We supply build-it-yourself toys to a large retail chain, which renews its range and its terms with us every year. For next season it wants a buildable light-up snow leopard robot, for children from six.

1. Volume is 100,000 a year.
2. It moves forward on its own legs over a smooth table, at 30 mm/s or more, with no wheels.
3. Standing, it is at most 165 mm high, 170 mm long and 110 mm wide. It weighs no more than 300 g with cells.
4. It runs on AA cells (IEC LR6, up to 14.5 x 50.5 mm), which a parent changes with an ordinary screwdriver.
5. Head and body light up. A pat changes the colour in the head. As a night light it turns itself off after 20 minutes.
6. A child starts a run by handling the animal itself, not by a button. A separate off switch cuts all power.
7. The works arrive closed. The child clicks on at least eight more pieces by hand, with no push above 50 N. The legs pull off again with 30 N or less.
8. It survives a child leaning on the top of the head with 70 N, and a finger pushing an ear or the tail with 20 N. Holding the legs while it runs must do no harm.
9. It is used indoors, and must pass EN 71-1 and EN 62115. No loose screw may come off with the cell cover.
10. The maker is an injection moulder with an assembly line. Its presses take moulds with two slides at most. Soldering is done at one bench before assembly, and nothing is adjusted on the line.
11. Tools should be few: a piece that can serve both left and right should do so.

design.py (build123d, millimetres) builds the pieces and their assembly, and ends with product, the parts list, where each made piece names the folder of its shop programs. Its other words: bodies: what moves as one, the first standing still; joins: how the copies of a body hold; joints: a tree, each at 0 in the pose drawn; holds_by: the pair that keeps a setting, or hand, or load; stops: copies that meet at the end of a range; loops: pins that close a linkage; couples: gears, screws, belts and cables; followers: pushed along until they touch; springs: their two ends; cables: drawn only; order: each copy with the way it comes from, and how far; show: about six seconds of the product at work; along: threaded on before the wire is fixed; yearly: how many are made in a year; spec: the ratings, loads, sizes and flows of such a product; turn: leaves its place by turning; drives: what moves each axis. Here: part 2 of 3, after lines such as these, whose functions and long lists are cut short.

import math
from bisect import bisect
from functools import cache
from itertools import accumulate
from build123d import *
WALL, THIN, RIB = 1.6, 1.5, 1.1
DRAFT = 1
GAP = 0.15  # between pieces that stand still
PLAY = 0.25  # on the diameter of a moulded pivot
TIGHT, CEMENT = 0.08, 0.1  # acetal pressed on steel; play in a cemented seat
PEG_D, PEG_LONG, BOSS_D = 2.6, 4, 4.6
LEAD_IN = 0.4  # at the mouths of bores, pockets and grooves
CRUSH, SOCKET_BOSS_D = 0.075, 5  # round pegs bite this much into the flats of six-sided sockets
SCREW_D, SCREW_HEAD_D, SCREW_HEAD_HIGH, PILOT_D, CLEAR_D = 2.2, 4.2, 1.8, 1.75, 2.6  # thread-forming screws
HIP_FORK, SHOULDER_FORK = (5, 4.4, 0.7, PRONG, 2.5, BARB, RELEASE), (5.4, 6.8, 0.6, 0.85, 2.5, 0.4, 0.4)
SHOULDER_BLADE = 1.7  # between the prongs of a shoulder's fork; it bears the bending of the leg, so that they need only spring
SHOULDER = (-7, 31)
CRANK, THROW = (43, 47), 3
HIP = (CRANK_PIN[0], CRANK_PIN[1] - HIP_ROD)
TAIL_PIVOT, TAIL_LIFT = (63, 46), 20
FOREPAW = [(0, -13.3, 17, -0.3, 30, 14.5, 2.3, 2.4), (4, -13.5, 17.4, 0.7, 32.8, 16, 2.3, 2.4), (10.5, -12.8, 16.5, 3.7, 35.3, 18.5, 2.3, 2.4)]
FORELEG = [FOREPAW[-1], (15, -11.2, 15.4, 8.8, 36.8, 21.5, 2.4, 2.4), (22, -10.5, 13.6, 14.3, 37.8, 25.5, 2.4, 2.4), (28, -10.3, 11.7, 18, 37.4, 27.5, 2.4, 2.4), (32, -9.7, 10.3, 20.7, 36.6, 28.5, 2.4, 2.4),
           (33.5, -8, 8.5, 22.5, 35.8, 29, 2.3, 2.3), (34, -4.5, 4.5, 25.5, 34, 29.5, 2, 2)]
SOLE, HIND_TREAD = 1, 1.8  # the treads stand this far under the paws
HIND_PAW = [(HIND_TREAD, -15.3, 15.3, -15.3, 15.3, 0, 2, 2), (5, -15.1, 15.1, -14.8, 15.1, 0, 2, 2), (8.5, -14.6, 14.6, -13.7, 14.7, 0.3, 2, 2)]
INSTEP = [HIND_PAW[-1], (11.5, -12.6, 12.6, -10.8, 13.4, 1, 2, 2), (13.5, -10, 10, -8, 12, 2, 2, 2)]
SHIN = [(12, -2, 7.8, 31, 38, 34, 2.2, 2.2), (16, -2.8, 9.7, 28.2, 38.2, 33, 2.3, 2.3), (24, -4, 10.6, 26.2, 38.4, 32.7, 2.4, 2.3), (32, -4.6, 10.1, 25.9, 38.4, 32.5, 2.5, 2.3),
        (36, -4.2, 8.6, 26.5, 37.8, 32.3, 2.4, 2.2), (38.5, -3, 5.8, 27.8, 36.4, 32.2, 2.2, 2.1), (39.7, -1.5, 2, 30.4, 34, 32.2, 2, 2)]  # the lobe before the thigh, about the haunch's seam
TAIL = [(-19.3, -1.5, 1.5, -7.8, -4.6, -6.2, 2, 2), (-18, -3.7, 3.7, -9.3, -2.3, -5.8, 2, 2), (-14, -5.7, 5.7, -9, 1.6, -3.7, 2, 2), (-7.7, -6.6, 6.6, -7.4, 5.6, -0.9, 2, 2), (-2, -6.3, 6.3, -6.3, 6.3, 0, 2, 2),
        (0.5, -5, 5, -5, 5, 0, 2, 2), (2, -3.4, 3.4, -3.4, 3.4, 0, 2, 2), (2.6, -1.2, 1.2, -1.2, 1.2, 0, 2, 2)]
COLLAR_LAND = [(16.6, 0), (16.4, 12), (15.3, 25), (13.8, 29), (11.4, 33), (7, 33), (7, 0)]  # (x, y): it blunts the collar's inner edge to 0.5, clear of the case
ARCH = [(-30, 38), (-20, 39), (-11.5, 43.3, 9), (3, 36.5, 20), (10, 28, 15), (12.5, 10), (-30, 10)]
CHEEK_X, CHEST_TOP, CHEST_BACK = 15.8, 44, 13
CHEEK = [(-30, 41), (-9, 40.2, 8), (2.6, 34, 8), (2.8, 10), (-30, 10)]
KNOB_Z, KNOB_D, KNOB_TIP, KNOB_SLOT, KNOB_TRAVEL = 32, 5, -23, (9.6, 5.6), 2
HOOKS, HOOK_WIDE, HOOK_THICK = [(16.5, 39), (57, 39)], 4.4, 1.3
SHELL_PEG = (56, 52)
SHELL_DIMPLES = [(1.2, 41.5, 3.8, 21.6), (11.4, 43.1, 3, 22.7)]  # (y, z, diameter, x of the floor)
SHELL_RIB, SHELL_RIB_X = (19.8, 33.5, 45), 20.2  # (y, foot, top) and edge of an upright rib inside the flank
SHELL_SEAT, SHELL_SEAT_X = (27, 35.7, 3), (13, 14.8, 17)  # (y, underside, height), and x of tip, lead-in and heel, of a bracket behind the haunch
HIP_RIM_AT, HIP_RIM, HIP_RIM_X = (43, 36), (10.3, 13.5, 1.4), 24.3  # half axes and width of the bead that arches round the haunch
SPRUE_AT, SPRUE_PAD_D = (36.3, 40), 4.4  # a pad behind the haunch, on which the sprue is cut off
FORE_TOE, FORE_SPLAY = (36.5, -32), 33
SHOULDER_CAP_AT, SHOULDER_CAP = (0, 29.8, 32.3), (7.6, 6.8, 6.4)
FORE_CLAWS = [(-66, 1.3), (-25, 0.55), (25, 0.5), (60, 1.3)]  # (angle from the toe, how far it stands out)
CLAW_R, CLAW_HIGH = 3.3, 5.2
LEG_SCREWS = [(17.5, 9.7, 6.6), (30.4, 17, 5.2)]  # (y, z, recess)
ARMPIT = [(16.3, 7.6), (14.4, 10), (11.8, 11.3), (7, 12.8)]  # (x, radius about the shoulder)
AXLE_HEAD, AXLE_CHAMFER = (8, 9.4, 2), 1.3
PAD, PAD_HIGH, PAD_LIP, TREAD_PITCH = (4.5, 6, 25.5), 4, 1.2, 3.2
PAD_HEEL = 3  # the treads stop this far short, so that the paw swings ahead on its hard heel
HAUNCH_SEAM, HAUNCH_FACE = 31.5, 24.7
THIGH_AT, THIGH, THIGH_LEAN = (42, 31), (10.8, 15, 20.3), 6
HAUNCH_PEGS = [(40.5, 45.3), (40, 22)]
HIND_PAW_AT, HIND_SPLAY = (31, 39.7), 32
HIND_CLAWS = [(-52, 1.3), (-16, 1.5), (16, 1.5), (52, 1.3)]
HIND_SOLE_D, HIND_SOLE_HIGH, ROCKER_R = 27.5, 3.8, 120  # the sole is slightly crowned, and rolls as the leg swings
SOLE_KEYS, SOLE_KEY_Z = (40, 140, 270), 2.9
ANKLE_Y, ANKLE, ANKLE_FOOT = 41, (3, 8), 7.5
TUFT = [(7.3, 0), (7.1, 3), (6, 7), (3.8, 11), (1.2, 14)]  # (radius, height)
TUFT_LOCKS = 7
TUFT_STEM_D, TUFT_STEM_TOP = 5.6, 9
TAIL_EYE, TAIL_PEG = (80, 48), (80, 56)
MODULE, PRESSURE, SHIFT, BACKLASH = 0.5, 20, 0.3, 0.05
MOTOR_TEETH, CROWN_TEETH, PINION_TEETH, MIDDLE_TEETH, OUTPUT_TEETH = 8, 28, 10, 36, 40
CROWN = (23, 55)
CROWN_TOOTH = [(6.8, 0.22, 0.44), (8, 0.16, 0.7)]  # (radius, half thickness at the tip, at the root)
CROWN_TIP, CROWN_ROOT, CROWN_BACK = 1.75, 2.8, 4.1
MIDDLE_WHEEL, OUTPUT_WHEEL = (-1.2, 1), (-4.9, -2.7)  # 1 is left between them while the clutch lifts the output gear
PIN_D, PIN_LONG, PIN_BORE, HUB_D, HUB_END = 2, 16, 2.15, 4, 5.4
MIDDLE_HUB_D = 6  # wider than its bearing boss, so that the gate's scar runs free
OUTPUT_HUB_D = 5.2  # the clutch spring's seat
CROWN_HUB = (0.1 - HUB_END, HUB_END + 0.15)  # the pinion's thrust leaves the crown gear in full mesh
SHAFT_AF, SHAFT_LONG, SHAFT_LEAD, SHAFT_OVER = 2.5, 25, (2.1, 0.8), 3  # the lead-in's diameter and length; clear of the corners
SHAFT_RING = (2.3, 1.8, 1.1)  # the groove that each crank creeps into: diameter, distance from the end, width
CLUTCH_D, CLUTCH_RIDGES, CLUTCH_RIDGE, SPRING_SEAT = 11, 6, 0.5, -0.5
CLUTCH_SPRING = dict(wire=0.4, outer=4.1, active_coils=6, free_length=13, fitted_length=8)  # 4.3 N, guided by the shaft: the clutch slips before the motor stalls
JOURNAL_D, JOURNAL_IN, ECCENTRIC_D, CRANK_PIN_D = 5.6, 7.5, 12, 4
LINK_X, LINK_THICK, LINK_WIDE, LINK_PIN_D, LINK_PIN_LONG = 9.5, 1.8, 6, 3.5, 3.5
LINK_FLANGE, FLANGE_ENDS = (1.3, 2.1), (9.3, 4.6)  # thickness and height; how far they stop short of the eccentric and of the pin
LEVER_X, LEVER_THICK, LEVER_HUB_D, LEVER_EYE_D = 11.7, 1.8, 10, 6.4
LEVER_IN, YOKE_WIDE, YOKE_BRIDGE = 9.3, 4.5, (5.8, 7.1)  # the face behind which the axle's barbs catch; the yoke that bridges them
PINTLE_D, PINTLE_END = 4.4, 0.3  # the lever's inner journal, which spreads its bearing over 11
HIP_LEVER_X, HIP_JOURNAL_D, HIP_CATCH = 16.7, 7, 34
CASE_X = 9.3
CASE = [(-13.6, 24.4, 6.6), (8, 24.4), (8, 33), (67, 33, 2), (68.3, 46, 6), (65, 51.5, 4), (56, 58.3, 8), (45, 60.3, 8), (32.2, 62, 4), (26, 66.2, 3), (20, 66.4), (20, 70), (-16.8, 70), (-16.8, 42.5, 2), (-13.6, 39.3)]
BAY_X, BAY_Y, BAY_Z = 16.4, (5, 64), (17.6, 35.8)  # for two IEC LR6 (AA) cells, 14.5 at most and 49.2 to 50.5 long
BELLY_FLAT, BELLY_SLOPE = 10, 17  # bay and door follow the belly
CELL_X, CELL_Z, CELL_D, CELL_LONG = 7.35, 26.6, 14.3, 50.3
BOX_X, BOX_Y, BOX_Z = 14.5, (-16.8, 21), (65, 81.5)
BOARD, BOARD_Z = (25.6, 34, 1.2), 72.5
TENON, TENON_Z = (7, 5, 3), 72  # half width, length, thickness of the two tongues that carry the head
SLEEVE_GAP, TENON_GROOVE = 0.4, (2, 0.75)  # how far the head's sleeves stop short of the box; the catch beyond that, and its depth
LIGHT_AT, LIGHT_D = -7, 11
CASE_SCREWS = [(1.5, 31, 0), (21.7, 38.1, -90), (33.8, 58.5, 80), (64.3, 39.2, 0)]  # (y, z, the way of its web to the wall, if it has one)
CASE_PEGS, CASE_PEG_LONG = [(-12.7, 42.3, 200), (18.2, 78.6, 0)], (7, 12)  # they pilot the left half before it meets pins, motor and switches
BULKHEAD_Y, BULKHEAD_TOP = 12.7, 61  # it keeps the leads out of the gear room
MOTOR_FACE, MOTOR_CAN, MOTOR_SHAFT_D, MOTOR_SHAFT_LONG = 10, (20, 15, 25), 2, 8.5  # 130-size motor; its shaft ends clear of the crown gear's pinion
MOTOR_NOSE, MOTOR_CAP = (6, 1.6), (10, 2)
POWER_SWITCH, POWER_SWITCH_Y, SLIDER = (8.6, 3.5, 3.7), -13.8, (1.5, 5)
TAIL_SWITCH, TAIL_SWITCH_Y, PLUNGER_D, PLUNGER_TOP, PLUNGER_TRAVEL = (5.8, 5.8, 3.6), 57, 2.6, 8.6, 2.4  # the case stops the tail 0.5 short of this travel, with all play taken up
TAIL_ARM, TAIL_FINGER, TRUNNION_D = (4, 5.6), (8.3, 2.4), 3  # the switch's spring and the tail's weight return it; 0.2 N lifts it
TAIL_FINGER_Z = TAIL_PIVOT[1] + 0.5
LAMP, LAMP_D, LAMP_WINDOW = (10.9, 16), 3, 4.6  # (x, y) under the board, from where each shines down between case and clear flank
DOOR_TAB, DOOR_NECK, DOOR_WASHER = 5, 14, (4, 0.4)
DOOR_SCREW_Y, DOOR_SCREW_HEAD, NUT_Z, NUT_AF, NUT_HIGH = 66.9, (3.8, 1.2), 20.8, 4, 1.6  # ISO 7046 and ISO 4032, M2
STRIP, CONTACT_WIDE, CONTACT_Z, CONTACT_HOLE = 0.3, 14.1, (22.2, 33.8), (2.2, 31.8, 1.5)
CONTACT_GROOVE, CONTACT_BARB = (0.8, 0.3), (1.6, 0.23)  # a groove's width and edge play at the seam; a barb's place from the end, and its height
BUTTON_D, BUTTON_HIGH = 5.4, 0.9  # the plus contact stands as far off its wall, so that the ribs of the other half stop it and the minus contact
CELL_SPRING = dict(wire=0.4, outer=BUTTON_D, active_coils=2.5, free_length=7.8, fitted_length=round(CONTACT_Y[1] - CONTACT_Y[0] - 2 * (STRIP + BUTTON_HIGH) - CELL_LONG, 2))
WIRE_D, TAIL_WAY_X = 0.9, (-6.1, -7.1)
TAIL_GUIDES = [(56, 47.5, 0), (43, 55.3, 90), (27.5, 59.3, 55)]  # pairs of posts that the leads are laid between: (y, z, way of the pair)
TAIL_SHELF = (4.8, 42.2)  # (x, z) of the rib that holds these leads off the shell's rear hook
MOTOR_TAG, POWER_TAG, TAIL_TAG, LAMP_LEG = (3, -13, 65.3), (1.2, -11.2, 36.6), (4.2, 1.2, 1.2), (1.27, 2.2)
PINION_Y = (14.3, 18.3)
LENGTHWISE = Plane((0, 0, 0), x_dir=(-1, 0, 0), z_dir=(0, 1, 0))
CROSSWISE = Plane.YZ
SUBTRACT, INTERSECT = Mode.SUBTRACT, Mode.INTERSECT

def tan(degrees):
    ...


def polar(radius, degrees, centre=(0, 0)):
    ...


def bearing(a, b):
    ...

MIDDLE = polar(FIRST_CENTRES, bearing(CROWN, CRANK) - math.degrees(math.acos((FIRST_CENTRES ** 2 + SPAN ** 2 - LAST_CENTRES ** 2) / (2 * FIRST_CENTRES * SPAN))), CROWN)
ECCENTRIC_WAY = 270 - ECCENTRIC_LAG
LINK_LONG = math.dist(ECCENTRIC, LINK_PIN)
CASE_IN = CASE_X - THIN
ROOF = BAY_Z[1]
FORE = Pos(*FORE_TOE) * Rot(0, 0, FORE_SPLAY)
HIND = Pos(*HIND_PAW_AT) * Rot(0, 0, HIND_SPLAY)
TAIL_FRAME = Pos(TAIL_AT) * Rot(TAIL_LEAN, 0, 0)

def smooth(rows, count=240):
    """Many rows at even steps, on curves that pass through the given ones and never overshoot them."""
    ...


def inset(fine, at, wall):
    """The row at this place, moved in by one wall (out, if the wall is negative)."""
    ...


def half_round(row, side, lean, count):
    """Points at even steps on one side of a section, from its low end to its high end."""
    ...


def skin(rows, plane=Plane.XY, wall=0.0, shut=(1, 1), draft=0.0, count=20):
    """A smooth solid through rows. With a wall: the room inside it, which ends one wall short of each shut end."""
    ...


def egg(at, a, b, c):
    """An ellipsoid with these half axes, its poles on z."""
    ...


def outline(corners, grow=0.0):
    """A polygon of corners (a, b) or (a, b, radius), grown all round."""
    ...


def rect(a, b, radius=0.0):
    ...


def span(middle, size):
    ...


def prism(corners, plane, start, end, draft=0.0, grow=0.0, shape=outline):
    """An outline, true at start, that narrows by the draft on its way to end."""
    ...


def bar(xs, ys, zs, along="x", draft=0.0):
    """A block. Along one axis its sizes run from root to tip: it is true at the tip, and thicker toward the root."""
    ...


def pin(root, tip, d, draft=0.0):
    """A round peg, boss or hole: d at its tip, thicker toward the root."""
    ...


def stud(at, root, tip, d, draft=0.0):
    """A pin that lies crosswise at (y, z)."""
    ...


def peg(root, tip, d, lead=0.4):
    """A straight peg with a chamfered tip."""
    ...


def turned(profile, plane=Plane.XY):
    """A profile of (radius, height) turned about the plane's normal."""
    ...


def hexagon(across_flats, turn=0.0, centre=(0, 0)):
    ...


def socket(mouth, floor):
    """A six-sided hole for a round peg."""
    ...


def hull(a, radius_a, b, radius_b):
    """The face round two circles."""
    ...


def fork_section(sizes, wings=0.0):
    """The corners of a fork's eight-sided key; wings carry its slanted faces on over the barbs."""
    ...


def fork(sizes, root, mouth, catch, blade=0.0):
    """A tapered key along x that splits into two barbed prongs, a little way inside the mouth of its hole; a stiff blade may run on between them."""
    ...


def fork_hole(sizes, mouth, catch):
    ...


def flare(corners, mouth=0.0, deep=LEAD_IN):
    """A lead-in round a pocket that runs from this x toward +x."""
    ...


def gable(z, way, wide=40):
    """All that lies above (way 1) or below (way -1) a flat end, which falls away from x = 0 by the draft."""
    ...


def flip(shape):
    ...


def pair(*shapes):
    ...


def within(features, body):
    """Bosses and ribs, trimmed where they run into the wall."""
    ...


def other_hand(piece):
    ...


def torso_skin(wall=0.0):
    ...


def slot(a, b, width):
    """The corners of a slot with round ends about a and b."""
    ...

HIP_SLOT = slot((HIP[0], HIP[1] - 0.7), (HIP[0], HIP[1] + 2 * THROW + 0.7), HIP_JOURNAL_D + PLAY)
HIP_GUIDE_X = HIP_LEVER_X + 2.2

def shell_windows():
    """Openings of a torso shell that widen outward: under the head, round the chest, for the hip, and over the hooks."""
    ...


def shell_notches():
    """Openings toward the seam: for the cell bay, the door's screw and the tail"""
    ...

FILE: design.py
def hook(y, z):
    """Its square catch bears the pull of a leg; a pin through its window lets it go."""
    tip = CASE_IN - 2.2
    side = [(26, z - 0.35), (tip, z + 0.05), (tip, z + HOOK_THICK - 0.4), (CASE_IN - 0.45, z + HOOK_THICK + 0.6), (CASE_IN - 0.05, z + HOOK_THICK + 0.6), (CASE_IN - 0.05, z + HOOK_THICK), (26, z + HOOK_THICK - 18.25 * tan(0.6))]
    return prism(side, Plane.XZ, -y - 5, -y + 5) & bar((26, tip), span(y, HOOK_WIDE - 0.5), (z - 3, z + 5), "x", 0.6)


def shell_seat():
    """It rests on the roof of the cell bay, so that the shell can't sink about its peg and slip off its front hook."""
    (y, z, high), (tip, lead, heel) = SHELL_SEAT, SHELL_SEAT_X
    side = [(26, z - 1.5 * high), (heel, z - 0.03), (lead, z), (tip, z + 1), (tip, z + high), (26, z + 1.5 * high)]
    return prism(side, Plane.XZ, -y - 5, -y + 5) & bar((26, tip), span(y, RIB), (z - 10, z + 10), "x", 0.55)


def hip_rim():
    wide, high, bead = HIP_RIM
    oval = lambda sizes, grow: Pos(HIP_RIM_AT) * Wire([Edge.make_ellipse(*(size + grow for size in sizes))])
    outer, inner = (prism((wide, high), CROSSWISE, HIP_RIM_X, HIP_RIM_X - 7, -way * DRAFT, way * bead / 2, oval) for way in (1, -1))
    return (outer - inner) & bar((0, HIP_RIM_X + 1), (0, 80), (HIP[1] - 2.5, 80), "x", DRAFT)


@cache
def make_left_torso_shell():
    half = bar((0, 40), (-40, 90), (0, 80))
    with BuildPart() as p:
        add(torso_skin() & half)
        add(torso_skin(-0.5) & prism(ARCH[:-2] + [(12, 23), (-30, 23)], CROSSWISE, 0, 30, 1, 1.9))  # the rolled edge of collar and arch
        add([hip_rim(), stud(SPRUE_AT, HIP_RIM_X - 1, HIP_RIM_X, SPRUE_PAD_D, 5)])
        add(torso_skin(WALL), mode=SUBTRACT)
        guide = prism(HIP_SLOT, CROSSWISE, HIP_GUIDE_X, 26, -DRAFT, 1.2)
        rib = bar((26, SHELL_RIB_X), span(SHELL_RIB[0], RIB), SHELL_RIB[1:], "x", DRAFT)
        add(within([guide, rib, shell_seat(), stud(SHELL_PEG, 26, CASE_X + 0.05, 4, 0.6), *(hook(*at) for at in HOOKS)], torso_skin(WALL / 2)))
        add(peg((CASE_X + 1, *SHELL_PEG), (CASE_IN - 0.3, *SHELL_PEG), PEG_D))
        add(shell_windows(), mode=SUBTRACT)
        add(shell_notches(), mode=SUBTRACT)
        add(prism(COLLAR_LAND, Plane.XY, 54, 70), mode=SUBTRACT)
        add([stud((y, z), 26, floor, d, 5) for y, z, d, floor in SHELL_DIMPLES], mode=SUBTRACT)
    return p.part


def make_right_torso_shell():
    return other_hand(make_left_torso_shell())


@cache
def chest_form(wall=0.0):
    """The chest lies inside the collar, with a flat cheek for each shoulder."""
    floor = Pos(CHEEK_X - wall, 0, 0) * Rot(0, 0, -0.7) * (CROSSWISE * outline(CHEEK, 0.6 * wall))
    hollow = Solid.make_loft([floor, CROSSWISE.offset(CHEEK_X + 10 - wall) * outline(CHEEK, 5.5 + 0.6 * wall)], ruled=True)
    return torso_skin(WALL + GAP + wall).cut(*pair(hollow))


def chest_notches():
    """Open toward the back: the top, the cell bay and a slot for each shoulder."""
    y, z = SHOULDER
    slots = [prism([(y - r, z + r, r - 0.1), (y - r, z - r, r - 0.1), (CHEST_BACK, z - r - 0.4), (CHEST_BACK, z + r + 0.4)], CROSSWISE, *xs)
             for r, xs in ((LEVER_HUB_D / 2 + 0.45, (11, CHEEK_X + 0.7)), (LEVER_HUB_D / 2 + 1.3, (CASE_X, LEVER_X)))]  # for the lever, and for its bearing
    return [bar((-30, 30), (CHEST_BACK + 1, -30), (CHEST_TOP, 80), "y", 0.6), bar(span(0, 2 * BAY_X + 0.5), (CHEST_BACK + 1, BAY_Y[0] - 0.2), (0, ROOF + 0.2), "y", DRAFT), *pair(*slots)]


KNOB_BACK = POWER_SWITCH_Y - 1.3
KNOB_FLOOR, KNOB_SOCKET = KNOB_BACK - 1.4, SLIDER[0] - 0.04


def knob_outline(long, high):
    return slot(((high - long) / 2, KNOB_Z), ((long - high) / 2, KNOB_Z), high)


def knob_slot():
    """The oblong recess, and in its floor a shorter slot whose ends stop the knob."""
    stop = knob_outline(KNOB_D + KNOB_TRAVEL + 0.7, KNOB_D + 0.5)
    return prism(knob_outline(*KNOB_SLOT), LENGTHWISE, KNOB_FLOOR - 1.2, -26, -DRAFT, 0.1) + prism(stop, LENGTHWISE, KNOB_FLOOR + 0.1, KNOB_FLOOR - 2, -DRAFT)


def make_chest():
    with BuildPart() as p:
        add(chest_form() & bar((-30, 30), (-30, CHEST_BACK), (0, 70)))
        add(chest_form(THIN) - prism(knob_outline(*KNOB_SLOT), LENGTHWISE, KNOB_FLOOR, -26, -DRAFT, 1.2), mode=SUBTRACT)
        add(chest_notches(), mode=SUBTRACT)
        add(knob_slot(), mode=SUBTRACT)
    return p.part


def make_switch_knob():
    """Along z from its flange, which is shut in between chest and drive case."""
    long = KNOB_BACK - KNOB_TIP
    with BuildPart() as p:
        with BuildSketch():
            SlotOverall(KNOB_D + 3.6, KNOB_D + 2)
        extrude(amount=1)
        add(turned([(0, 0), (KNOB_D / 2 + 0.03, 0), (KNOB_D / 2 - 0.1, long, 1.6), (0, long)]))
        with BuildSketch():
            Rectangle(KNOB_SOCKET, KNOB_SOCKET)
        extrude(amount=long - 2.5, mode=SUBTRACT)
    return p.part


# ---------------------------------------------------------------- forelegs, with x outward and y back from the toe
def claw(rows, turn, proud):
    """A claw on the rim of a paw: a round-topped rib that follows its slope."""
    fine, ends = smooth(rows), []
    for z, out in ((max(rows[0][0], SOLE), proud), (SOLE + CLAW_HIGH, proud * 0.75)):
        row = inset(fine, z, 0)
        rim = half_round(row, turn, 0, 120)
        k = min(range(1, 120), key=lambda k: abs(math.degrees(math.atan2(rim[k].X, row[5] - rim[k].Y)) - turn))
        ends.append(rim[k] + (rim[k + 1] - rim[k - 1]).normalized().cross(Vector(0, 0, math.copysign(CLAW_R - out, -turn))))
    way = ends[1] - ends[0]
    return turned([(0, -3), (CLAW_R, -3), (CLAW_R, way.length + 2.2, CLAW_R - 0.2), (0, way.length + 2.2)], Plane(ends[0], z_dir=way))


@cache
def foreleg_form(wall=0.0):
    with BuildPart() as p:
        if wall:
            add(skin(FOREPAW + FORELEG[1:], wall=wall, shut=(0, 1), draft=1.5))
        else:
            add([skin(FOREPAW, draft=1.5, count=5), skin(FORELEG, draft=1.5, count=16)])
            add([claw(FOREPAW, *place) for place in FORE_CLAWS])
        add(Pos(SHOULDER_CAP_AT) * Rot(0, 90, 0) * egg((0, 0, 0), *(size - wall for size in SHOULDER_CAP[::-1])))
        add(gable(SOLE + wall, -1), mode=SUBTRACT)
    return p.part


def inner_leg_form(wall=0.0):
    """The foreleg with its armpit, in which it swings past the chest."""
    rear = (SHOULDER[0] + 25, SHOULDER[1] - 2)
    rings = [CROSSWISE.offset(x + wall * k) * hull(SHOULDER, r + wall * m, rear, r + wall * m + 0.5).outer_wire() for (x, r), k, m in zip(ARMPIT, (1, 0.7, 0.5, 0.4), (0.4, 0.75, 0.9, 0.9))]
    return foreleg_form(wall) - FORE.inverse() * Solid.make_loft(rings, ruled=True)


AXLE_Y = (SHOULDER[0] - FORE_TOE[1]) / math.cos(math.radians(FORE_SPLAY)) - AXLE_HEAD[2] / 2 * tan(FORE_SPLAY)


def pad_notch():
    wide, front, back = PAD
    return bar((-1, wide + 0.1), (front - 0.05, back + 0.05), (-1, SOLE + THIN + 0.2), "x", DRAFT)


def pad_ribs():
    return [bar((20, 0), span(y, RIB), (PAD_HIGH + 0.25, PAD_HIGH + 2.6), "x", 0.6) for y in (PAD[1] + 4, PAD[2] - 1.5)]


def axle_boss():
    long, high, _ = AXLE_HEAD
    return bar((14, 0), span(AXLE_Y, long + 2.4), (SHOULDER[1] - high / 2 - THIN, SHOULDER[1] + high), "x", 0.6)


def axle_head(z, deep, grow=0.0):
    """The eight-sided outline of the axle's head, and of its pocket."""
    return Pos(0, AXLE_Y, z) * prism(fork_section((*AXLE_HEAD[:2], AXLE_CHAMFER)), CROSSWISE, 0, deep, 0, grow)


@cache
def make_left_foreleg_outer():
    long, high, thick = AXLE_HEAD
    with BuildPart() as p:
        add(foreleg_form() & bar((0, 30), (-10, 50), (-5, 50)))
        pilots = [stud((y, z), -1, 21, PILOT_D - 0.35, 0.55) for y, z, _ in LEG_SCREWS]
        seat = axle_boss() - bar((0, 15), span(AXLE_Y, long - 2.6), span(SHOULDER[1], high - 2.6), "x", 0.6)
        add(foreleg_form(THIN).cut(seat, *pad_ribs(), *(stud((y, z), 20, 0, BOSS_D, 0.6) - pilot for (y, z, _), pilot in zip(LEG_SCREWS, pilots))), mode=SUBTRACT)
        add([stud((y, z), 0, -0.8, BOSS_D - 0.6) - pilot for (y, z, _), pilot in zip(LEG_SCREWS, pilots)])
        add(axle_head(SHOULDER[1], thick + 0.05, 0.05), mode=SUBTRACT)
        add(bar((0, thick + 0.05), span(AXLE_Y, 2.4), span(SHOULDER[1], high + 1)), mode=SUBTRACT)  # room for the axle's gate scar
        add(pad_notch(), mode=SUBTRACT)
    return p.part


LEG_SCREW_SEAT = -2.3


def inner_leg_windows():
    """The two screw recesses, and the way of the axle."""
    return [*(stud((y, z), -20, LEG_SCREW_SEAT, d, 0.6) for y, z, d in LEG_SCREWS), bar((-14, 0), (AXLE_Y - 3.3, AXLE_Y + 5.8), span(SHOULDER[1], SHOULDER_FORK[1] + 0.3), "x", 0.6)]


@cache
def make_left_foreleg_inner():
    with BuildPart() as p:
        add(inner_leg_form() & bar((-30, 0), (-10, 50), (-5, 50)))
        add(inner_leg_form(THIN).cut(flip(axle_boss()), *map(flip, pad_ribs()), *(stud((y, z), -20, 0, d + 2.4, 0.6) for y, z, d in LEG_SCREWS)), mode=SUBTRACT)
        add(inner_leg_windows(), mode=SUBTRACT)
        add([stud((y, z), 0, -0.8, BOSS_D - 0.45) for y, z, _ in LEG_SCREWS], mode=SUBTRACT)
        add([stud((y, z), 0, LEG_SCREW_SEAT, CLEAR_D) for y, z, _ in LEG_SCREWS], mode=SUBTRACT)
        add(flip(pad_notch()), mode=SUBTRACT)
    return p.part


def make_right_foreleg_outer():
    return other_hand(make_left_foreleg_outer())


def make_right_foreleg_inner():
    return other_hand(make_left_foreleg_inner())


def treads(front, back, wide, root=SOLE, crown=lambda y: 0):
    """Raked teeth that slide forward and bite backward."""
    count = round((back - front) / TREAD_PITCH)
    pitch = (back - front) / count
    teeth = [corner for k in range(count) for corner in ((front + k * pitch, root), *((y, crown(y)) for y in (front + (k + 0.7) * pitch, front + (k + 0.9) * pitch)))]
    return prism(teeth + [(back, root), (back, root + 0.5), (front, root + 0.5)], CROSSWISE, -wide, wide)


def make_forepaw_pad():
    wide, front, back = PAD
    with BuildPart() as p:
        add(treads(front, back - PAD_HEEL, wide))
        with BuildSketch(Plane.XY.offset(SOLE)), Locations((0, (front + back) / 2)):
            Rectangle(2 * wide, back - front)
        extrude(amount=PAD_HIGH - SOLE)
        with BuildSketch(Plane.XY.offset(PAD_HIGH + 0.1)), Locations((0, (front + back) / 2)):
            RectangleRounded(2 * (wide + PAD_LIP), back - front + 2 * PAD_LIP, 2)
        extrude(amount=SOLE + THIN + 0.1 - PAD_HIGH)
    return p.part


LEVER_OUT = ARMPIT[0][0] - 0.1


def axle_core():
    return stud((0, 0), 40, LEVER_OUT - SHOULDER_FORK[4] + THIN, PEG_D, DRAFT)


def make_shoulder_axle():
    """Its head lies between the halves of a foreleg; its fork snaps through the shoulder lever. Turned over, it serves the other side."""
    long, high, thick = AXLE_HEAD
    leg = Pos(0, -SHOULDER[0], 0) * FORE
    with BuildPart() as p:
        add(fork(SHOULDER_FORK, 26, LEVER_OUT, LEVER_IN - 0.05, SHOULDER_BLADE))
        add(leg * bar((thick / 4, 20), (0, 50), (-5, 5)), mode=SUBTRACT)
        add([leg * (prism(rect((0, thick), span(AXLE_Y, long)), Plane.XY, 0, way * high, 0.6) & Pos(-1, 0, 0) * axle_head(0, thick + 2, 0.02)) for way in (1, -1)])
        add(axle_core(), mode=SUBTRACT)
    return p.part


# ---------------------------------------------------------------- hind legs
ANKLE_Z = INSTEP[-1][0]


@cache
def haunch_form(wall=0.0):
    with BuildPart() as p:
        add(Pos(HAUNCH_SEAM, *THIGH_AT) * Rot(THIGH_LEAN, 0, 0) * Rot(0, 90, 0) * egg((0, 0, 0), *(size - wall for size in THIGH[::-1])))
        add(Pos(HAUNCH_SEAM, 0, 0) * skin(SHIN, wall=wall, shut=(0, 1), draft=1.5, count=14))
        add([bar((0, HAUNCH_FACE + wall), (0, 80), (0, 80)), Pos(HAUNCH_SEAM, 0, 0) * gable(ANKLE_Z + wall, -1)], mode=SUBTRACT)
    return p.part


@cache
def make_left_haunch_outer():
    front, back = span(ANKLE_Y, ANKLE[1])
    tenon = [(front, ANKLE_Z + 1), (front, ANKLE_FOOT, 0.8), (back, ANKLE_FOOT, 0.8), (back, ANKLE_Z + 1)]
    with BuildPart() as p:
        add(haunch_form() & bar((HAUNCH_SEAM, 60), (0, 80), (0, 80)))
        add(haunch_form(THIN), mode=SUBTRACT)
        add(within([stud(at, 46, HAUNCH_SEAM, SOCKET_BOSS_D, 0.6) for at in HAUNCH_PEGS], haunch_form(THIN / 2)))
        add([socket((HAUNCH_SEAM, *at), (HAUNCH_SEAM + PEG_LONG, *at)) for at in HAUNCH_PEGS], mode=SUBTRACT)
        add([stud(at, HAUNCH_SEAM, HAUNCH_SEAM + PEG_LONG + 2, PEG_D - 0.3, 0.6) for at in HAUNCH_PEGS[1:]], mode=SUBTRACT)
        add(prism(tenon, CROSSWISE, HAUNCH_SEAM, HAUNCH_SEAM + ANKLE[0]))
    return p.part


def hip_socket():
    return Pos(0, *HIP) * fork_hole(HIP_FORK, HAUNCH_FACE, HIP_CATCH)


@cache
def make_left_haunch_inner():
    with BuildPart() as p:
        add(haunch_form() & bar((0, HAUNCH_SEAM), (0, 80), (0, 80)))
        add(haunch_form(THIN), mode=SUBTRACT)
        add(bar((HAUNCH_FACE + 1, HIP_CATCH - 0.05), span(HIP[0], HIP_FORK[0] + 3), span(HIP[1] + 0.2, HIP_FORK[1] + 3.4), "x", DRAFT))
        add(hip_socket(), mode=SUBTRACT)
        add([stud(at, HAUNCH_FACE + 1, HAUNCH_SEAM, PEG_D + 0.6, DRAFT) for at in HAUNCH_PEGS])
        add([peg((HAUNCH_SEAM - 1, *at), (HAUNCH_SEAM + PEG_LONG - 0.6, *at), PEG_D + CRUSH) for at in HAUNCH_PEGS])
    return p.part


def make_right_haunch_outer():
    return other_hand(make_left_haunch_outer())


def make_right_haunch_inner():
    return other_hand(make_left_haunch_inner())


@cache
def hind_paw_room(wall):
    return skin(HIND_PAW + INSTEP[1:], wall=wall, shut=(0, 1), count=10)


def ankle_slot(root, tip, grow, draft):
    return HIND.inverse() * bar((HAUNCH_SEAM - grow, HAUNCH_SEAM + ANKLE[0] + grow), span(ANKLE_Y, ANKLE[1] + 2 * grow), (root, tip), "z", draft)


def sole_seat(play=0.0):
    return pin((0, 0, 0), (0, 0, HIND_SOLE_HIGH), HIND_SOLE_D + play)


@cache
def make_left_hind_paw():
    with BuildPart() as p:
        add([skin(HIND_PAW, count=5), skin(INSTEP, count=5)])
        add([claw(HIND_PAW, *place) for place in HIND_CLAWS])
        add([bar((-30, 30), (-30, 30), (-10, HIND_TREAD)), hind_paw_room(WALL)], mode=SUBTRACT)
        add(ankle_slot(ANKLE_Z - 1, ANKLE_FOOT, 1.3, DRAFT))
        add([ankle_slot(ANKLE_Z, ANKLE_FOOT, CEMENT / 2, 0.5), sole_seat(CEMENT)], mode=SUBTRACT)
        add(within([Rot(0, 0, turn - HIND_SPLAY) * bar((11.8, 14.2), span(0, RIB), (13, SOLE_KEY_Z), "z", 0.6) for turn in SOLE_KEYS], hind_paw_room(WALL / 4)))  # stop and key the sole
    return p.part


def make_right_hind_paw():
    return other_hand(make_left_hind_paw())


def make_hind_sole():
    radius = HIND_SOLE_D / 2
    with BuildPart() as p:
        add(treads(-radius, radius, radius + 1, HIND_TREAD, lambda y: (y + HIND_PAW_AT[1] - HIP[0]) ** 2 / (2 * ROCKER_R)))
        add(bar((-20, 20), (-20, 20), (HIND_TREAD, HIND_SOLE_HIGH)))
        add(sole_seat(), mode=INTERSECT)
        add([Rot(0, 0, turn) * bar((11.6, 18), span(0, RIB + 0.15), (SOLE_KEY_Z, 5)) for turn in SOLE_KEYS], mode=SUBTRACT)
    return p.part


# ---------------------------------------------------------------- tail
TAIL_WAY = bearing(TAIL_PIVOT, TAIL_EYE)


@cache
def tail_form(wall=0.0):
    return TAIL_FRAME * skin(TAIL, wall=wall, draft=1.5, count=16)


def tail_arm(grow=0.0):
    """The side of the lever's arm that carries the tail."""
    half = TAIL_ARM[1] / 2 + grow
    return [polar(half, TAIL_WAY + turn, end) for end, turn in ((TAIL_PIVOT, 90), (TAIL_PIVOT, -90), (TAIL_EYE, -90), (TAIL_EYE, 90))]


def tail_notch():
    return prism(tail_arm(0.05), CROSSWISE, -TAIL_ARM[0] / 2 - 0.05, TAIL_ARM[0] / 2 + 0.05)


def tuft_stem():
    return TAIL_FRAME * turned([(0, 0.6), (TUFT_STEM_D / 2, 0.6), (TUFT_STEM_D / 2, TUFT_STEM_TOP - 0.5), (TUFT_STEM_D / 2 - 0.4, TUFT_STEM_TOP), (0, TUFT_STEM_TOP)], Plane.XY.rotated((0, 0, 90)))


def make_left_tail_half():
    beside = TAIL_ARM[0] / 2 + 0.05
    with BuildPart() as p:
        add((tail_form() + tuft_stem()) & bar((0, 20), (60, 100), (30, 80)))
        add(tail_form(THIN), mode=SUBTRACT)
        add(tail_notch(), mode=SUBTRACT)
        add(within([stud(TAIL_EYE, 9, beside, PEG_D + 1, DRAFT), stud(TAIL_PEG, 9, 0, PEG_D + 0.6, DRAFT)], tail_form(THIN / 2)))
        add([peg((beside + 0.5, *TAIL_EYE), (-beside - 2.3, *TAIL_EYE), PEG_D + CRUSH), peg((0.5, *TAIL_PEG), (-3, *TAIL_PEG), PEG_D + CRUSH)])
    return p.part


def make_right_tail_half():
    beside = TAIL_ARM[0] / 2 + 0.05
    with BuildPart() as p:
        add((tail_form() + tuft_stem()) & bar((-20, 0), (60, 100), (30, 80)))
        add(tail_form(THIN), mode=SUBTRACT)
        add(tail_notch(), mode=SUBTRACT)
        add(within([stud(TAIL_EYE, -9, -beside, SOCKET_BOSS_D, 0.6), stud(TAIL_PEG, -9, 0, SOCKET_BOSS_D, 0.6)], tail_form(THIN / 2)))
        add([socket((0, *TAIL_EYE), (-beside - 2.6, *TAIL_EYE)), socket((0, *TAIL_PEG), (-3.6, *TAIL_PEG))], mode=SUBTRACT)
    return p.part


def tuft_room():
    bore = (TUFT_STEM_D + CEMENT) / 2
    return turned([(0, 0), (5.5, 0), (5.3, 3), (bore, 6), (bore, TUFT_STEM_TOP), (1.8, TUFT_STEM_TOP), (0.8, 12), (0, 12)])


def make_tail_tuft():
    locks = [(0, 5.2, 2.5, 0), (3.5, 4.9, 2.4, 1), (8, 3.5, 2, 9), (12, 1.8, 1.3, 26), (14.2, 0.7, 0.45, 40)]  # (height, out from the axis, radius, twist)
    with BuildPart() as p:
        with BuildSketch(Plane.XZ):
            with BuildLine():
                Spline(*((r - 0.3, z) for r, z in TUFT))
                Polyline((TUFT[-1][0] - 0.3, TUFT[-1][1]), (0, TUFT[-1][1] + 0.6), (0, 0), (TUFT[0][0] - 0.3, 0))
            make_face()
        revolve(axis=Axis.Z)
        lock = Solid.make_loft([Wire.make_circle(r, Plane((*polar(out, twist), z))) for z, out, r, twist in locks])
        with PolarLocations(0, TUFT_LOCKS):
            add(lock)
        add(tuft_room(), mode=SUBTRACT)
    return p.part


def make_tail_lever():
    y, z = TAIL_PIVOT
    half = TAIL_ARM[0] / 2
    with BuildPart() as p:
        with BuildSketch(CROSSWISE):
            add(Face(outline(tail_arm())))
            add(Face(outline(rect((y - TAIL_FINGER[0], y), span(TAIL_FINGER_Z, TAIL_FINGER[1]), 0.5))))
            with Locations(TAIL_PIVOT):
                Circle(TAIL_ARM[1] / 2 + 0.3)
            with Locations(TAIL_EYE):
                Circle(TAIL_ARM[1] / 2 - 0.1)
                Circle((PEG_D + 0.2) / 2, mode=SUBTRACT)
        extrude(amount=half, both=True)
        add([peg((0, y, z), (way * (half + 3.5), y, z), TRUNNION_D) for way in (1, -1)])
    return p.part


# ---------------------------------------------------------------- drive case
BAY_IN = (BAY_Y[0] + THIN, BAY_Y[1] - THIN)
DOOR_TOP = BAY_Z[0] + THIN
BOARD_Y = sum(BOX_Y) / 2
TAIL_SWITCH_TOP = ROOF + TAIL_SWITCH[2]


def bay(wall=0.0, draft=0.6):
    low = BAY_Z[0] - 4 if wall else BAY_Z[0]
    return prism([(BAY_Y[0], low), (BAY_Y[1], low), (BAY_Y[1], ROOF, 1.8), (BAY_Y[0], ROOF, 1.8)], CROSSWISE, 0, BAY_X - wall, draft, -wall)


@cache
def case_form(wall=0.0):
    """The left half of gear room, board box and cell bay; with a wall, the rooms in them."""
    with BuildPart() as p:
        add(prism(CASE, CROSSWISE, 0, CASE_X - wall, DRAFT, -wall))
        add(prism(rect(BOX_Y, BOX_Z, 2), CROSSWISE, 0, BOX_X - wall, DRAFT, -wall))
        if wall == THIN:
            add(bay(draft=-0.6), mode=SUBTRACT)
        add(bay(wall))
    return p.part

def belly(rise=0.0):
    """All that lies under the sloping sides of the belly, raised by this much."""
    z, far = BAY_Z[0] + rise, 20
    return prism([(BELLY_FLAT - far, z - far * tan(BELLY_SLOPE)), (BELLY_FLAT + far, z + far * tan(BELLY_SLOPE)), (BELLY_FLAT + far, 0), (BELLY_FLAT - far, 0)], Plane.XZ, 10, -90)


def tongue(way):
    """It carries one half of the head, whose hook lies in the groove under it."""
    wide, long, thick = TENON
    wall, (catch, high) = BOX_Y[way > 0], TENON_GROOVE
    low, top, at = TENON_Z - thick / 2, TENON_Z + thick / 2, lambda s: wall + way * (SLEEVE_GAP + s)
    groove = [(at(0.2), low), (at(0.9), low + high), (at(catch - 0.2), low + high), (at(catch + 0.2), low)]
    return prism([(wall - way, low), *groove, (wall + way * long, low, 0.6), (wall + way * long, top, 0.6), (wall - way, top)], CROSSWISE, 0, wide, 0.6)


def wire_guides():
    """The tail switch's leads rise past a shelf and are laid between posts, clear of hook and gears; a dab of hot-melt fixes them at each pair."""
    root, (x, z) = CASE_IN + 0.3, TAIL_SHELF
    posts = [stud(polar(way * 1.35, turn, at), root, -TAIL_WAY_X[0] - 0.6, 1.6, 0.6) for *at, turn in TAIL_GUIDES for way in (1, -1)]
    return [bar((root, x), span(TAIL_SWITCH_Y, HOOK_WIDE + 0.6), (z, z + RIB), "x", 0.6), *posts]


def board_rails():
    """Ribs on the side of the box locate the board; rails on its ends guide it in from the seam, and keep it upright in the open half."""
    side, rails = BOX_X - 1, []
    for face, way in ((BOARD_Z, -1), (BOARD_Z + BOARD[2] + PLAY, 1)):
        rails.append(bar((side, BOARD[0] / 2 - 1), (BOX_Y[0] + 6, LAMP[1] - 3), sorted((face, face + way * RIB))))
        rail = prism([(x, face + way * z) for x, z in ((side, 0), (1, 0.12), (0, 0.65), (0, 1.3), (side, 1.43))], Plane.XZ, 30, -30)
        rails += [rail & bar((side, 0), span(y, 1.8), (60, 90), "x", 0.55) for y in (BOX_Y[0] + THIN + 0.2, BOX_Y[1] - THIN - 0.2)]
    return rails


def lamp_window():
    """In the floor of the box, and open to its side."""
    floor = BOX_Z[0] + THIN
    side = [(CASE_X, floor - 2), (BOX_X + 1, floor - 2.5), (BOX_X + 1, floor + 0.8), (CASE_X, floor + 0.3)]
    return prism(side, Plane.XZ, 0, -30) & bar((BOX_X + 1, CASE_X), span(LAMP[1], LAMP_WINDOW), (60, 70), "x", 3)


def case_notches():
    """Openings at the seam, each half in either half of the case."""
    wide, deep, high = POWER_SWITCH
    far = 12
    low, high_edge = (polar(TAIL_ARM[1] / 2 + 0.02, way, TAIL_PIVOT) for way in (TAIL_WAY - 90, TAIL_WAY + TAIL_LIFT + 90))
    sweep = [low, polar(far, TAIL_WAY, low), polar(far, TAIL_WAY + TAIL_LIFT, high_edge), high_edge]
    pocket = (POWER_SWITCH_Y - 0.03, POWER_SWITCH_Y + deep + 0.03), span(KNOB_Z, high + 0.06)
    return [pin((0, -19, CROWN[1]), (0, -14, CROWN[1]), MOTOR_CAP[0] + GAP),
            pin((0, LIGHT_AT, BOX_Z[1] + 2), (0, LIGHT_AT, BOX_Z[1] - 3), LIGHT_D),
            prism(sweep, CROSSWISE, -1, TAIL_ARM[0] / 2 + 0.2),
            bar((-1, wide / 2 + 0.05), *pocket, "x", 0.6), flare(rect(*pocket)),
            bar((-1, (SLIDER[0] + KNOB_TRAVEL) / 2 + 0.4), (-18, POWER_SWITCH_Y + 0.5), span(KNOB_Z, SLIDER[0] + 0.8)),
            bar((-1, POWER_TAG[0] + 0.8), (POWER_TAG[1] - 1, pocket[0][1]), (KNOB_Z, POWER_TAG[2])),
            bar((-1, 3.4), (BAY_IN[0] + 3, BULKHEAD_Y - 0.3), (ROOF - 3, ROOF + 0.5), "x", DRAFT),
            bar((-1, DOOR_TAB / 2 + 0.2), (BAY_Y[0] - 2, BAY_IN[0] + 0.3), (DOOR_TOP - 0.05, DOOR_TOP + 1.35), "x", DRAFT),
            bar((-1, DOOR_NECK / 2 + 0.3), (BAY_IN[1] - 1, BAY_Y[1] + 0.3), (BAY_Z[0] - 3, DOOR_TOP + 0.03), "x", 0.6),
            pin((0, DOOR_SCREW_Y, BAY_Z[0] - 2), (0, DOOR_SCREW_Y, NUT_Z + 6), 2.3),
            pin((0, DOOR_SCREW_Y, BAY_Z[0]), (0, DOOR_SCREW_Y, DOOR_TOP + DOOR_WASHER[1] + 0.15), DOOR_WASHER[0] + 0.4),
            prism(hexagon(NUT_AF + 0.15, 0, (0, DOOR_SCREW_Y)), Plane.XY, NUT_Z, NUT_Z + NUT_HIGH + 0.15),
            flare(rect(span(DOOR_SCREW_Y, NUT_AF + 0.15), (NUT_Z, NUT_Z + NUT_HIGH + 0.15)), deep=0.3)]


def webbed(y, z, way, root, tip, d):
    """A boss with a web to the wall beside it."""
    web = slot((y, z), polar(4, way, (y, z)), RIB) if way else None
    return [stud((y, z), root, tip, d, 0.6)] + ([prism(web, CROSSWISE, tip, root, -0.6)] if way else [])


def contact_rails(wall_y, way, plus, backing=0.0):
    """A groove at top and bottom of an end wall, into which a contact is pushed until its barbs bite."""
    side, (low, high), (groove, play) = BAY_X - 1, CONTACT_Z, CONTACT_GROOVE
    ys = lambda a, b: sorted((wall_y + way * a, wall_y + way * b))
    lip, floor = ys(backing + groove, backing + groove + RIB), ys(-0.5, backing + groove + RIB)
    top = [bar((side, 0), lip, (high - 0.8, ROOF - 1), "x", 0.5), bar((side, 0), floor, (high + play, ROOF - 1), "x", 0.5)]
    foot = [bar((side, 0), lip, (low - 1.2, low + 0.7), "x", 0.5), bar((side, 0), floor, (low - 1.2, low - play), "x", 0.5)]
    if plus:  # the foot leaves a way for the cell's plus pole
        foot = [rail & bar((CELL_X + 3, side), BAY_Y, BAY_Z) for rail in foot]
    return top + foot + [bar((side, 0), ys(-0.5, backing), span(z, 1), "x", 0.5) for z in (low + 2.4, high - 3.8) if backing]


CUP_FLOOR = YOKE_BRIDGE[0] - 0.2


def shoulder_cup():
    """It closes the shoulder's bore inside the case, and carries a boss for the lever's pintle out to the seam."""
    root, back = CASE_IN + 0.3, CUP_FLOOR - RIB
    web = bar((root, back), (SHOULDER[0] + 4, CASE_SCREWS[0][0]), span(SHOULDER[1], 3.6), "x", DRAFT)
    return within([stud(SHOULDER, root, back, LEVER_HUB_D + 2.3, DRAFT), web, stud(SHOULDER, back + 0.5, 0, PINTLE_D + 2.2, 0.6)], case_form(THIN / 2))


def shoulder_bore():
    """One stepped pin forms both bearings, so that they are in line."""
    return stud(SHOULDER, 12, CUP_FLOOR, LEVER_HUB_D + PLAY - 0.06, 0.55).fuse(stud(SHOULDER, CUP_FLOOR, 0, PINTLE_D + PLAY - 0.05, 0.55), stud(SHOULDER, CUP_FLOOR, CUP_FLOOR - LEAD_IN, PINTLE_D + GAP, 45))


def bore(at, mouth, floor, d, draft=0.0):
    """A crosswise hole with a lead-in."""
    return [stud(at, mouth, floor, d, draft), stud(at, mouth, mouth + LEAD_IN + 0.1, d + 2 * (floor - mouth) * tan(draft) - 0.2, 45)]


def pilot(at, long):
    """A tapered peg that reaches across the seam."""
    tip = PEG_D / 2 - long * tan(0.55)
    return turned([(0, -0.5), (PEG_D / 2, -0.5), (PEG_D / 2, 0), (tip, long - 1), (tip - 0.5, long), (0, long)], Plane((0, *at), z_dir=(-1, 0, 0)))


def case_half(left):
    """Both halves are built on the +x side; the right one is then mirrored."""
    root = CASE_IN + 0.3
    with BuildPart() as p:
        add(case_form() - belly())
        add([tongue(-1), tongue(1)])
        add(prism(rect((BAY_Y[1] - 1, DOOR_SCREW_Y + 3.3), (DOOR_TOP + 0.05, NUT_Z + 3.2)), CROSSWISE, 0, 3.6, DRAFT))
        add(stud(SHOULDER, CASE_X - 0.5, LEVER_X - GAP, LEVER_HUB_D + 2.2, DRAFT))
        add(case_form(THIN), mode=SUBTRACT)

        # seats for the switches, the motor and the board
        wall_y, zs = CASE[0][0] + THIN / 2, span(KNOB_Z, POWER_SWITCH[2] + 2.6)
        add([prism(rect((POWER_SWITCH_Y - RIB, wall_y), zs, 0.6), CROSSWISE, 0, POWER_SWITCH[0] / 2 + 1.2, DRAFT), bar((root, 0), (wall_y, POWER_SWITCH_Y + POWER_SWITCH[1] + RIB), zs, "x", 0.6)])
        add([bar((root, 0), span(TAIL_SWITCH_Y + way * 3.1, 1.6), (ROOF - 0.5, TAIL_SWITCH_TOP + RIB), "x", 0.6) for way in (1, -1)])
        pocket = span(TAIL_SWITCH_Y, TAIL_SWITCH[1] + 0.1), (ROOF, TAIL_SWITCH_TOP + 0.05)
        add([bar((0, TAIL_SWITCH[0] / 2 + 0.05), *pocket), flare(rect(*pocket), deep=0.3)], mode=SUBTRACT)
        add([bar((root, 0), (MOTOR_FACE + GAP, MOTOR_FACE + 1.3), span(CROWN[1], 10), "x", 0.6), bar((root, 0), (BULKHEAD_Y, BULKHEAD_Y + RIB), (ROOF - 0.5, BULKHEAD_TOP), "x", 0.6)])
        add(pin((0, MOTOR_FACE - 1, CROWN[1]), (0, PINION_Y[0], CROWN[1]), MOTOR_NOSE[0] + 0.1), mode=SUBTRACT)
        add(flare(rect((BOX_Y[0] + THIN, MOTOR_FACE + GAP), span(CROWN[1], MOTOR_CAN[1]))), mode=SUBTRACT)
        add([bar((root, MOTOR_CAN[1] / 2 + 0.05), span(y, 1.2), span(CROWN[1], 11)) for y in (-11, 6)])
        add(board_rails() + contact_rails(BAY_IN[0], 1, left, BUTTON_HIGH * left) + contact_rails(BAY_IN[1], -1, not left) + ([] if left else wire_guides()))
        add(flare(rect((BAY_IN[1] - CONTACT_GROOVE[0], BAY_IN[1]), (CONTACT_Z[0] - CONTACT_GROOVE[1], CONTACT_Z[1] + CONTACT_GROOVE[1]))), mode=SUBTRACT)

        # bearings, screws and pegs
        add([*shoulder_cup(), *(stud(at, root, HUB_END + 0.2, d, DRAFT) for at, d in ((CROWN, BOSS_D), (MIDDLE, HUB_D + 0.1)))])
        add(within([prism(slot(TAIL_PIVOT, polar(4, 25, TAIL_PIVOT), TRUNNION_D + 2.1), CROSSWISE, TAIL_ARM[0] / 2 + 0.2, root, -0.6)], case_form(THIN / 2)))
        add(within([s for y, z, way in CASE_SCREWS + CASE_PEGS for s in webbed(y, z, way, root + 6 * (z > BOX_Z[0]), 0, BOSS_D)], case_form(THIN / 2) - bay(THIN / 2)))
        add([s for at in (CROWN, MIDDLE) for s in bore(at, HUB_END + 0.2, PIN_LONG / 2 + GAP, PIN_D + 0.04)], mode=SUBTRACT)
        add(bore(TAIL_PIVOT, TAIL_ARM[0] / 2 + 0.2, CASE_IN - 1, TRUNNION_D + PLAY), mode=SUBTRACT)
        add([stud(CRANK, 6, 12, JOURNAL_D + PLAY), shoulder_bore(), lamp_window(), stud(SHELL_PEG, 6, 12, PEG_D + GAP)], mode=SUBTRACT)
        add([bar((7.6, 12), span(y, HOOK_WIDE), (z - 0.9, z + HOOK_THICK + 0.05)) for y, z in HOOKS], mode=SUBTRACT)
        if left:
            add([stud((y, z), 0, CASE_X, CLEAR_D, 0.55) for y, z, _ in CASE_SCREWS], mode=SUBTRACT)
            add([s for (y, z, _), long in zip(CASE_PEGS, CASE_PEG_LONG) for s in bore((y, z), 0, long + 0.8, PEG_D + 0.1 - 2 * long * tan(0.55), 0.55)], mode=SUBTRACT)
        else:
            add([stud((y, z), 0, CASE_IN, PILOT_D - 0.1, 0.55) for y, z, _ in CASE_SCREWS], mode=SUBTRACT)
            add([pilot((y, z), long) for (y, z, _), long in zip(CASE_PEGS, CASE_PEG_LONG)])
        add(case_notches(), mode=SUBTRACT)
    return p.part


def make_left_case():
    return case_half(True)


def make_right_case():
    return other_hand(case_half(False))


AT_DOOR_SCREW = Pos(0, DOOR_SCREW_Y, BAY_Z[0]) * Rot(180, 0, 0)


def under_door():
    """All that lies under the door's inner face."""
    return bar((-30, 30), (-10, 90), (0, DOOR_TOP)).fuse(*pair(belly(THIN)))


def make_battery_door():
    side = BAY_X - THIN - 0.2
    with BuildPart() as p:
        with BuildSketch(Plane.XY.offset(BAY_Z[0])):
            add(Face(outline(rect((-side, side), (BAY_IN[0] + 0.3, BAY_IN[1] - 0.3), 1))))
            add(Face(outline(rect(span(0, DOOR_NECK), (BAY_IN[1] - 3, BAY_Y[1]), 1))))
            with Locations((0, DOOR_SCREW_Y - 2)):
                SlotOverall(10.6, 6.6, rotation=90)
        extrude(amount=4)
        add(under_door(), mode=INTERSECT)
        add([*pair(belly()), AT_DOOR_SCREW * turned(countersunk(2.2, DOOR_SCREW_HEAD[0] + 0.2, 3))], mode=SUBTRACT)
        add(bar(span(0, DOOR_TAB), (BAY_Y[0], BAY_IN[0] + 2), (DOOR_TOP, DOOR_TOP + 1.2)))
        add(bar(span(0, RIB), (BAY_IN[0] + 5, BAY_IN[1] - 5), (DOOR_TOP - 0.5, DOOR_TOP + 2.5), "z", DRAFT))  # keeps the cells apart
    return p.part


# ---------------------------------------------------------------- gears, cranks and levers, each on the x axis, but the motor's pinion and the springs on the z axis
def teeth(count, shift, turn=0.0):
    """An involute gear with a tooth at this angle."""
    pitch, pressure = MODULE * count / 2, math.radians(PRESSURE)
    base, root, tip = pitch * math.cos(pressure), pitch + MODULE * (shift - 1.25), pitch + MODULE * (shift + (0.9 if count < 12 else 1))
    involute = lambda angle: math.tan(angle) - angle
    half = lambda r: math.degrees((math.pi / 2 + 2 * shift * math.tan(pressure) - BACKLASH / MODULE) / count + involute(pressure) - involute(math.acos(min(1, base / r))))
    start, edges = max(base, root), []
    for k in range(count):
        at = turn + 360 * k / count
        rise, fall = ([Vector(polar(r, at + side * half(r))) for r in (start, (start + tip) / 2, tip)] for side in (-1, 1))
        feet = [Vector(polar(root, angle)) for angle in (at - half(start), at + half(start), at + 360 / count - half(start))]
        edges += [Edge.make_three_point_arc(*rise), Edge.make_line(rise[2], fall[2]), Edge.make_three_point_arc(*fall), Edge.make_line(feet[1], feet[2])]
        if root < base:
            edges += [Edge.make_line(feet[0], rise[0]), Edge.make_line(fall[0], feet[1])]
    return Face(Wire(edges))


def make_motor_pinion():
    with BuildPart() as p:
        with BuildSketch():
            add(teeth(MOTOR_TEETH, SHIFT))
            RegularPolygon((MOTOR_SHAFT_D - TIGHT) / 2, MOTOR_TEETH, major_radius=False, mode=SUBTRACT)  # a flat bites the shaft under each gap
        extrude(amount=PINION_Y[1] - PINION_Y[0])
    return p.part


def compound_hub(face, end):
    return stud((0, 0), face, end, HUB_D - 0.2, DRAFT)


def make_crown_gear():
    rings = [[(CROWN_TIP, r, -tip), (CROWN_TIP, r, tip), (CROWN_ROOT, r, root), (CROWN_ROOT, r, -root)] for r, tip, root in CROWN_TOOTH]
    tooth = Solid.make_loft([Wire.make_polygon(ring) for ring in rings], ruled=True)
    with BuildPart() as p:
        with BuildSketch(CROSSWISE.offset(CROWN_ROOT)):
            Circle(CROWN_TOOTH[-1][0] + 0.1)
        extrude(amount=CROWN_BACK - CROWN_ROOT)
        add([Rot(360 * (k + 0.5) / CROWN_TEETH, 0, 0) * tooth for k in range(CROWN_TEETH)])
        with BuildSketch(CROSSWISE.offset(CROWN_ROOT)):
            add(teeth(PINION_TEETH, SHIFT, bearing(CROWN, MIDDLE)))
        extrude(amount=MIDDLE_WHEEL[0] - 0.3 - CROWN_ROOT)
        add([compound_hub(MIDDLE_WHEEL[0] - 0.3, CROWN_HUB[0]), compound_hub(CROWN_BACK, CROWN_HUB[1])])
        add(stud((0, 0), *CROWN_HUB, PIN_BORE), mode=SUBTRACT)
    return p.part


def make_middle_gear():
    with BuildPart() as p:
        with BuildSketch(CROSSWISE.offset(MIDDLE_WHEEL[0])):
            add(teeth(MIDDLE_TEETH, -SHIFT, bearing(MIDDLE, CROWN) + 180 / MIDDLE_TEETH))
        extrude(amount=MIDDLE_WHEEL[1] - MIDDLE_WHEEL[0])
        with BuildSketch(CROSSWISE.offset(MIDDLE_WHEEL[0])):
            add(teeth(PINION_TEETH, SHIFT, bearing(MIDDLE, CRANK)))
        extrude(amount=-HUB_END - MIDDLE_WHEEL[0])
        add(stud((0, 0), MIDDLE_WHEEL[1], HUB_END, MIDDLE_HUB_D, DRAFT))
        add(stud((0, 0), -HUB_END, HUB_END, PIN_BORE), mode=SUBTRACT)
    return p.part


def clutch_ridges(grow=0.0):
    """V ridges with flanks of 45 degrees, on the face where ring and output gear meet."""
    face, high = OUTPUT_WHEEL[0], CLUTCH_RIDGE + grow
    ridge = prism([(-face, -high - 0.2), (-face - high, -0.2), (-face - high, 0.2), (-face, high + 0.2)], LENGTHWISE, 3 - 4 * grow, CLUTCH_D / 2 - 0.3 + 4 * grow)
    return [Rot(360 * k / CLUTCH_RIDGES, 0, 0) * ridge for k in range(CLUTCH_RIDGES)]


def make_output_gear():
    with BuildPart() as p:
        with BuildSketch(CROSSWISE.offset(OUTPUT_WHEEL[0])):
            add(teeth(OUTPUT_TEETH, -SHIFT, bearing(CRANK, MIDDLE) + 180 / OUTPUT_TEETH))
        extrude(amount=OUTPUT_WHEEL[1] - OUTPUT_WHEEL[0])
        add(stud((0, 0), OUTPUT_WHEEL[1], SPRING_SEAT, OUTPUT_HUB_D, DRAFT))
        add(stud((0, 0), OUTPUT_WHEEL[0], SPRING_SEAT, 2 * SHAFT_AF / math.sqrt(3) + 0.15), mode=SUBTRACT)
        add(clutch_ridges(0.02), mode=SUBTRACT)
    return p.part


def make_clutch_ring():
    with BuildPart() as p:
        with BuildSketch(CROSSWISE.offset(-JOURNAL_IN)):
            Circle(CLUTCH_D / 2)
            add(Face(outline(hexagon(SHAFT_AF + 0.1))), mode=SUBTRACT)
        extrude(amount=JOURNAL_IN + OUTPUT_WHEEL[0])
        add(clutch_ridges())
    return p.part


def make_crankshaft():
    (lead_d, lead), (ring_d, ring_at, ring_wide), end, clear = SHAFT_LEAD, SHAFT_RING, SHAFT_LONG / 2, SHAFT_OVER / 2
    half = [(clear, end - ring_at - ring_wide), (ring_d / 2, end - ring_at - ring_wide), (ring_d / 2, end - ring_at), (clear, end - ring_at), (clear, end - lead), (lead_d / 2, end), (0, end)]
    with BuildPart() as p:
        with BuildSketch(CROSSWISE):
            add(Face(outline(hexagon(SHAFT_AF))))
        extrude(amount=end, both=True)
        add(turned([(r, -x) for r, x in half[::-1]] + half, CROSSWISE), mode=INTERSECT)
    return p.part


def make_spring(sizes):
    with BuildPart() as p:
        with BuildSketch():
            Circle(sizes["outer"] / 2)
            Circle(sizes["outer"] / 2 - sizes["wire"], mode=SUBTRACT)
        extrude(amount=sizes["fitted_length"])
    return p.part


def make_clutch_spring():
    return make_spring(CLUTCH_SPRING)


def make_cell_spring():
    return make_spring(CELL_SPRING)


WEB = (LINK_X + LINK_THICK + 0.2, 13.6)


@cache
def make_left_crank():
    """Journal, an eccentric for the side link, and a third of a turn ahead of it the pin for the hind leg."""
    eccentric = polar(THROW, ECCENTRIC_WAY)
    cores = [(polar(2.3, ECCENTRIC_WAY, eccentric), 4.4), (polar(4, ECCENTRIC_WAY - 105, eccentric), 2)]
    with BuildPart() as p:
        with BuildSketch(CROSSWISE.offset(WEB[0])):
            add(hull(eccentric, ECCENTRIC_D / 2 + 1, (0, -THROW), CRANK_PIN_D / 2 + 1.6))
        extrude(amount=WEB[1] - WEB[0])
        add([stud(eccentric, WEB[0], LINK_X, ECCENTRIC_D), peg((LINK_X, 0, 0), (JOURNAL_IN, 0, 0), JOURNAL_D, 0.3), peg((WEB[1], 0, -THROW), (HIP_LEVER_X + 1.9, 0, -THROW), CRANK_PIN_D)])
        add(prism(hexagon(SHAFT_AF - TIGHT), CROSSWISE, JOURNAL_IN, SHAFT_LONG / 2), mode=SUBTRACT)
        add([stud(at, LINK_X, WEB[1], d, DRAFT) for at, d in cores], mode=SUBTRACT)
    return p.part


def make_right_crank():
    return other_hand(make_left_crank())


def make_side_link():
    """A channel, so that it bears the thrust when a child leans on the head. Turned over about its length, it serves the other side."""
    (thick, high), face = LINK_FLANGE, LINK_THICK / 2
    with BuildPart() as p:
        with BuildSketch(CROSSWISE):
            Circle(ECCENTRIC_D / 2 + 1.7)
            with Locations((-LINK_LONG / 2, 0)):
                SlotCenterToCenter(LINK_LONG, LINK_WIDE)
            fillet([v for v in vertices() if v.X > -LINK_LONG / 2 and abs(abs(v.Y) - LINK_WIDE / 2) < 0.01], 1.5)
            Circle((ECCENTRIC_D + PLAY) / 2, mode=SUBTRACT)
        extrude(amount=face, both=True)
        with BuildSketch(CROSSWISE.offset(face)):
            with Locations(*(((FLANGE_ENDS[1] - FLANGE_ENDS[0] - LINK_LONG) / 2, way * (LINK_WIDE - thick) / 2) for way in (1, -1))):
                Rectangle(LINK_LONG - sum(FLANGE_ENDS), thick)
        extrude(amount=high, taper=DRAFT)
        add(peg((face, -LINK_LONG, 0), (face + LINK_PIN_LONG, -LINK_LONG, 0), LINK_PIN_D))
    return p.part


def lever_socket():
    """The keyed hole for the axle, which runs on between the yoke's posts and into the pintle."""
    return fork_hole(SHOULDER_FORK, LEVER_OUT, YOKE_BRIDGE[1]).fuse(stud((0, 0), YOKE_BRIDGE[1], PINTLE_END + THIN, 1.7, DRAFT))
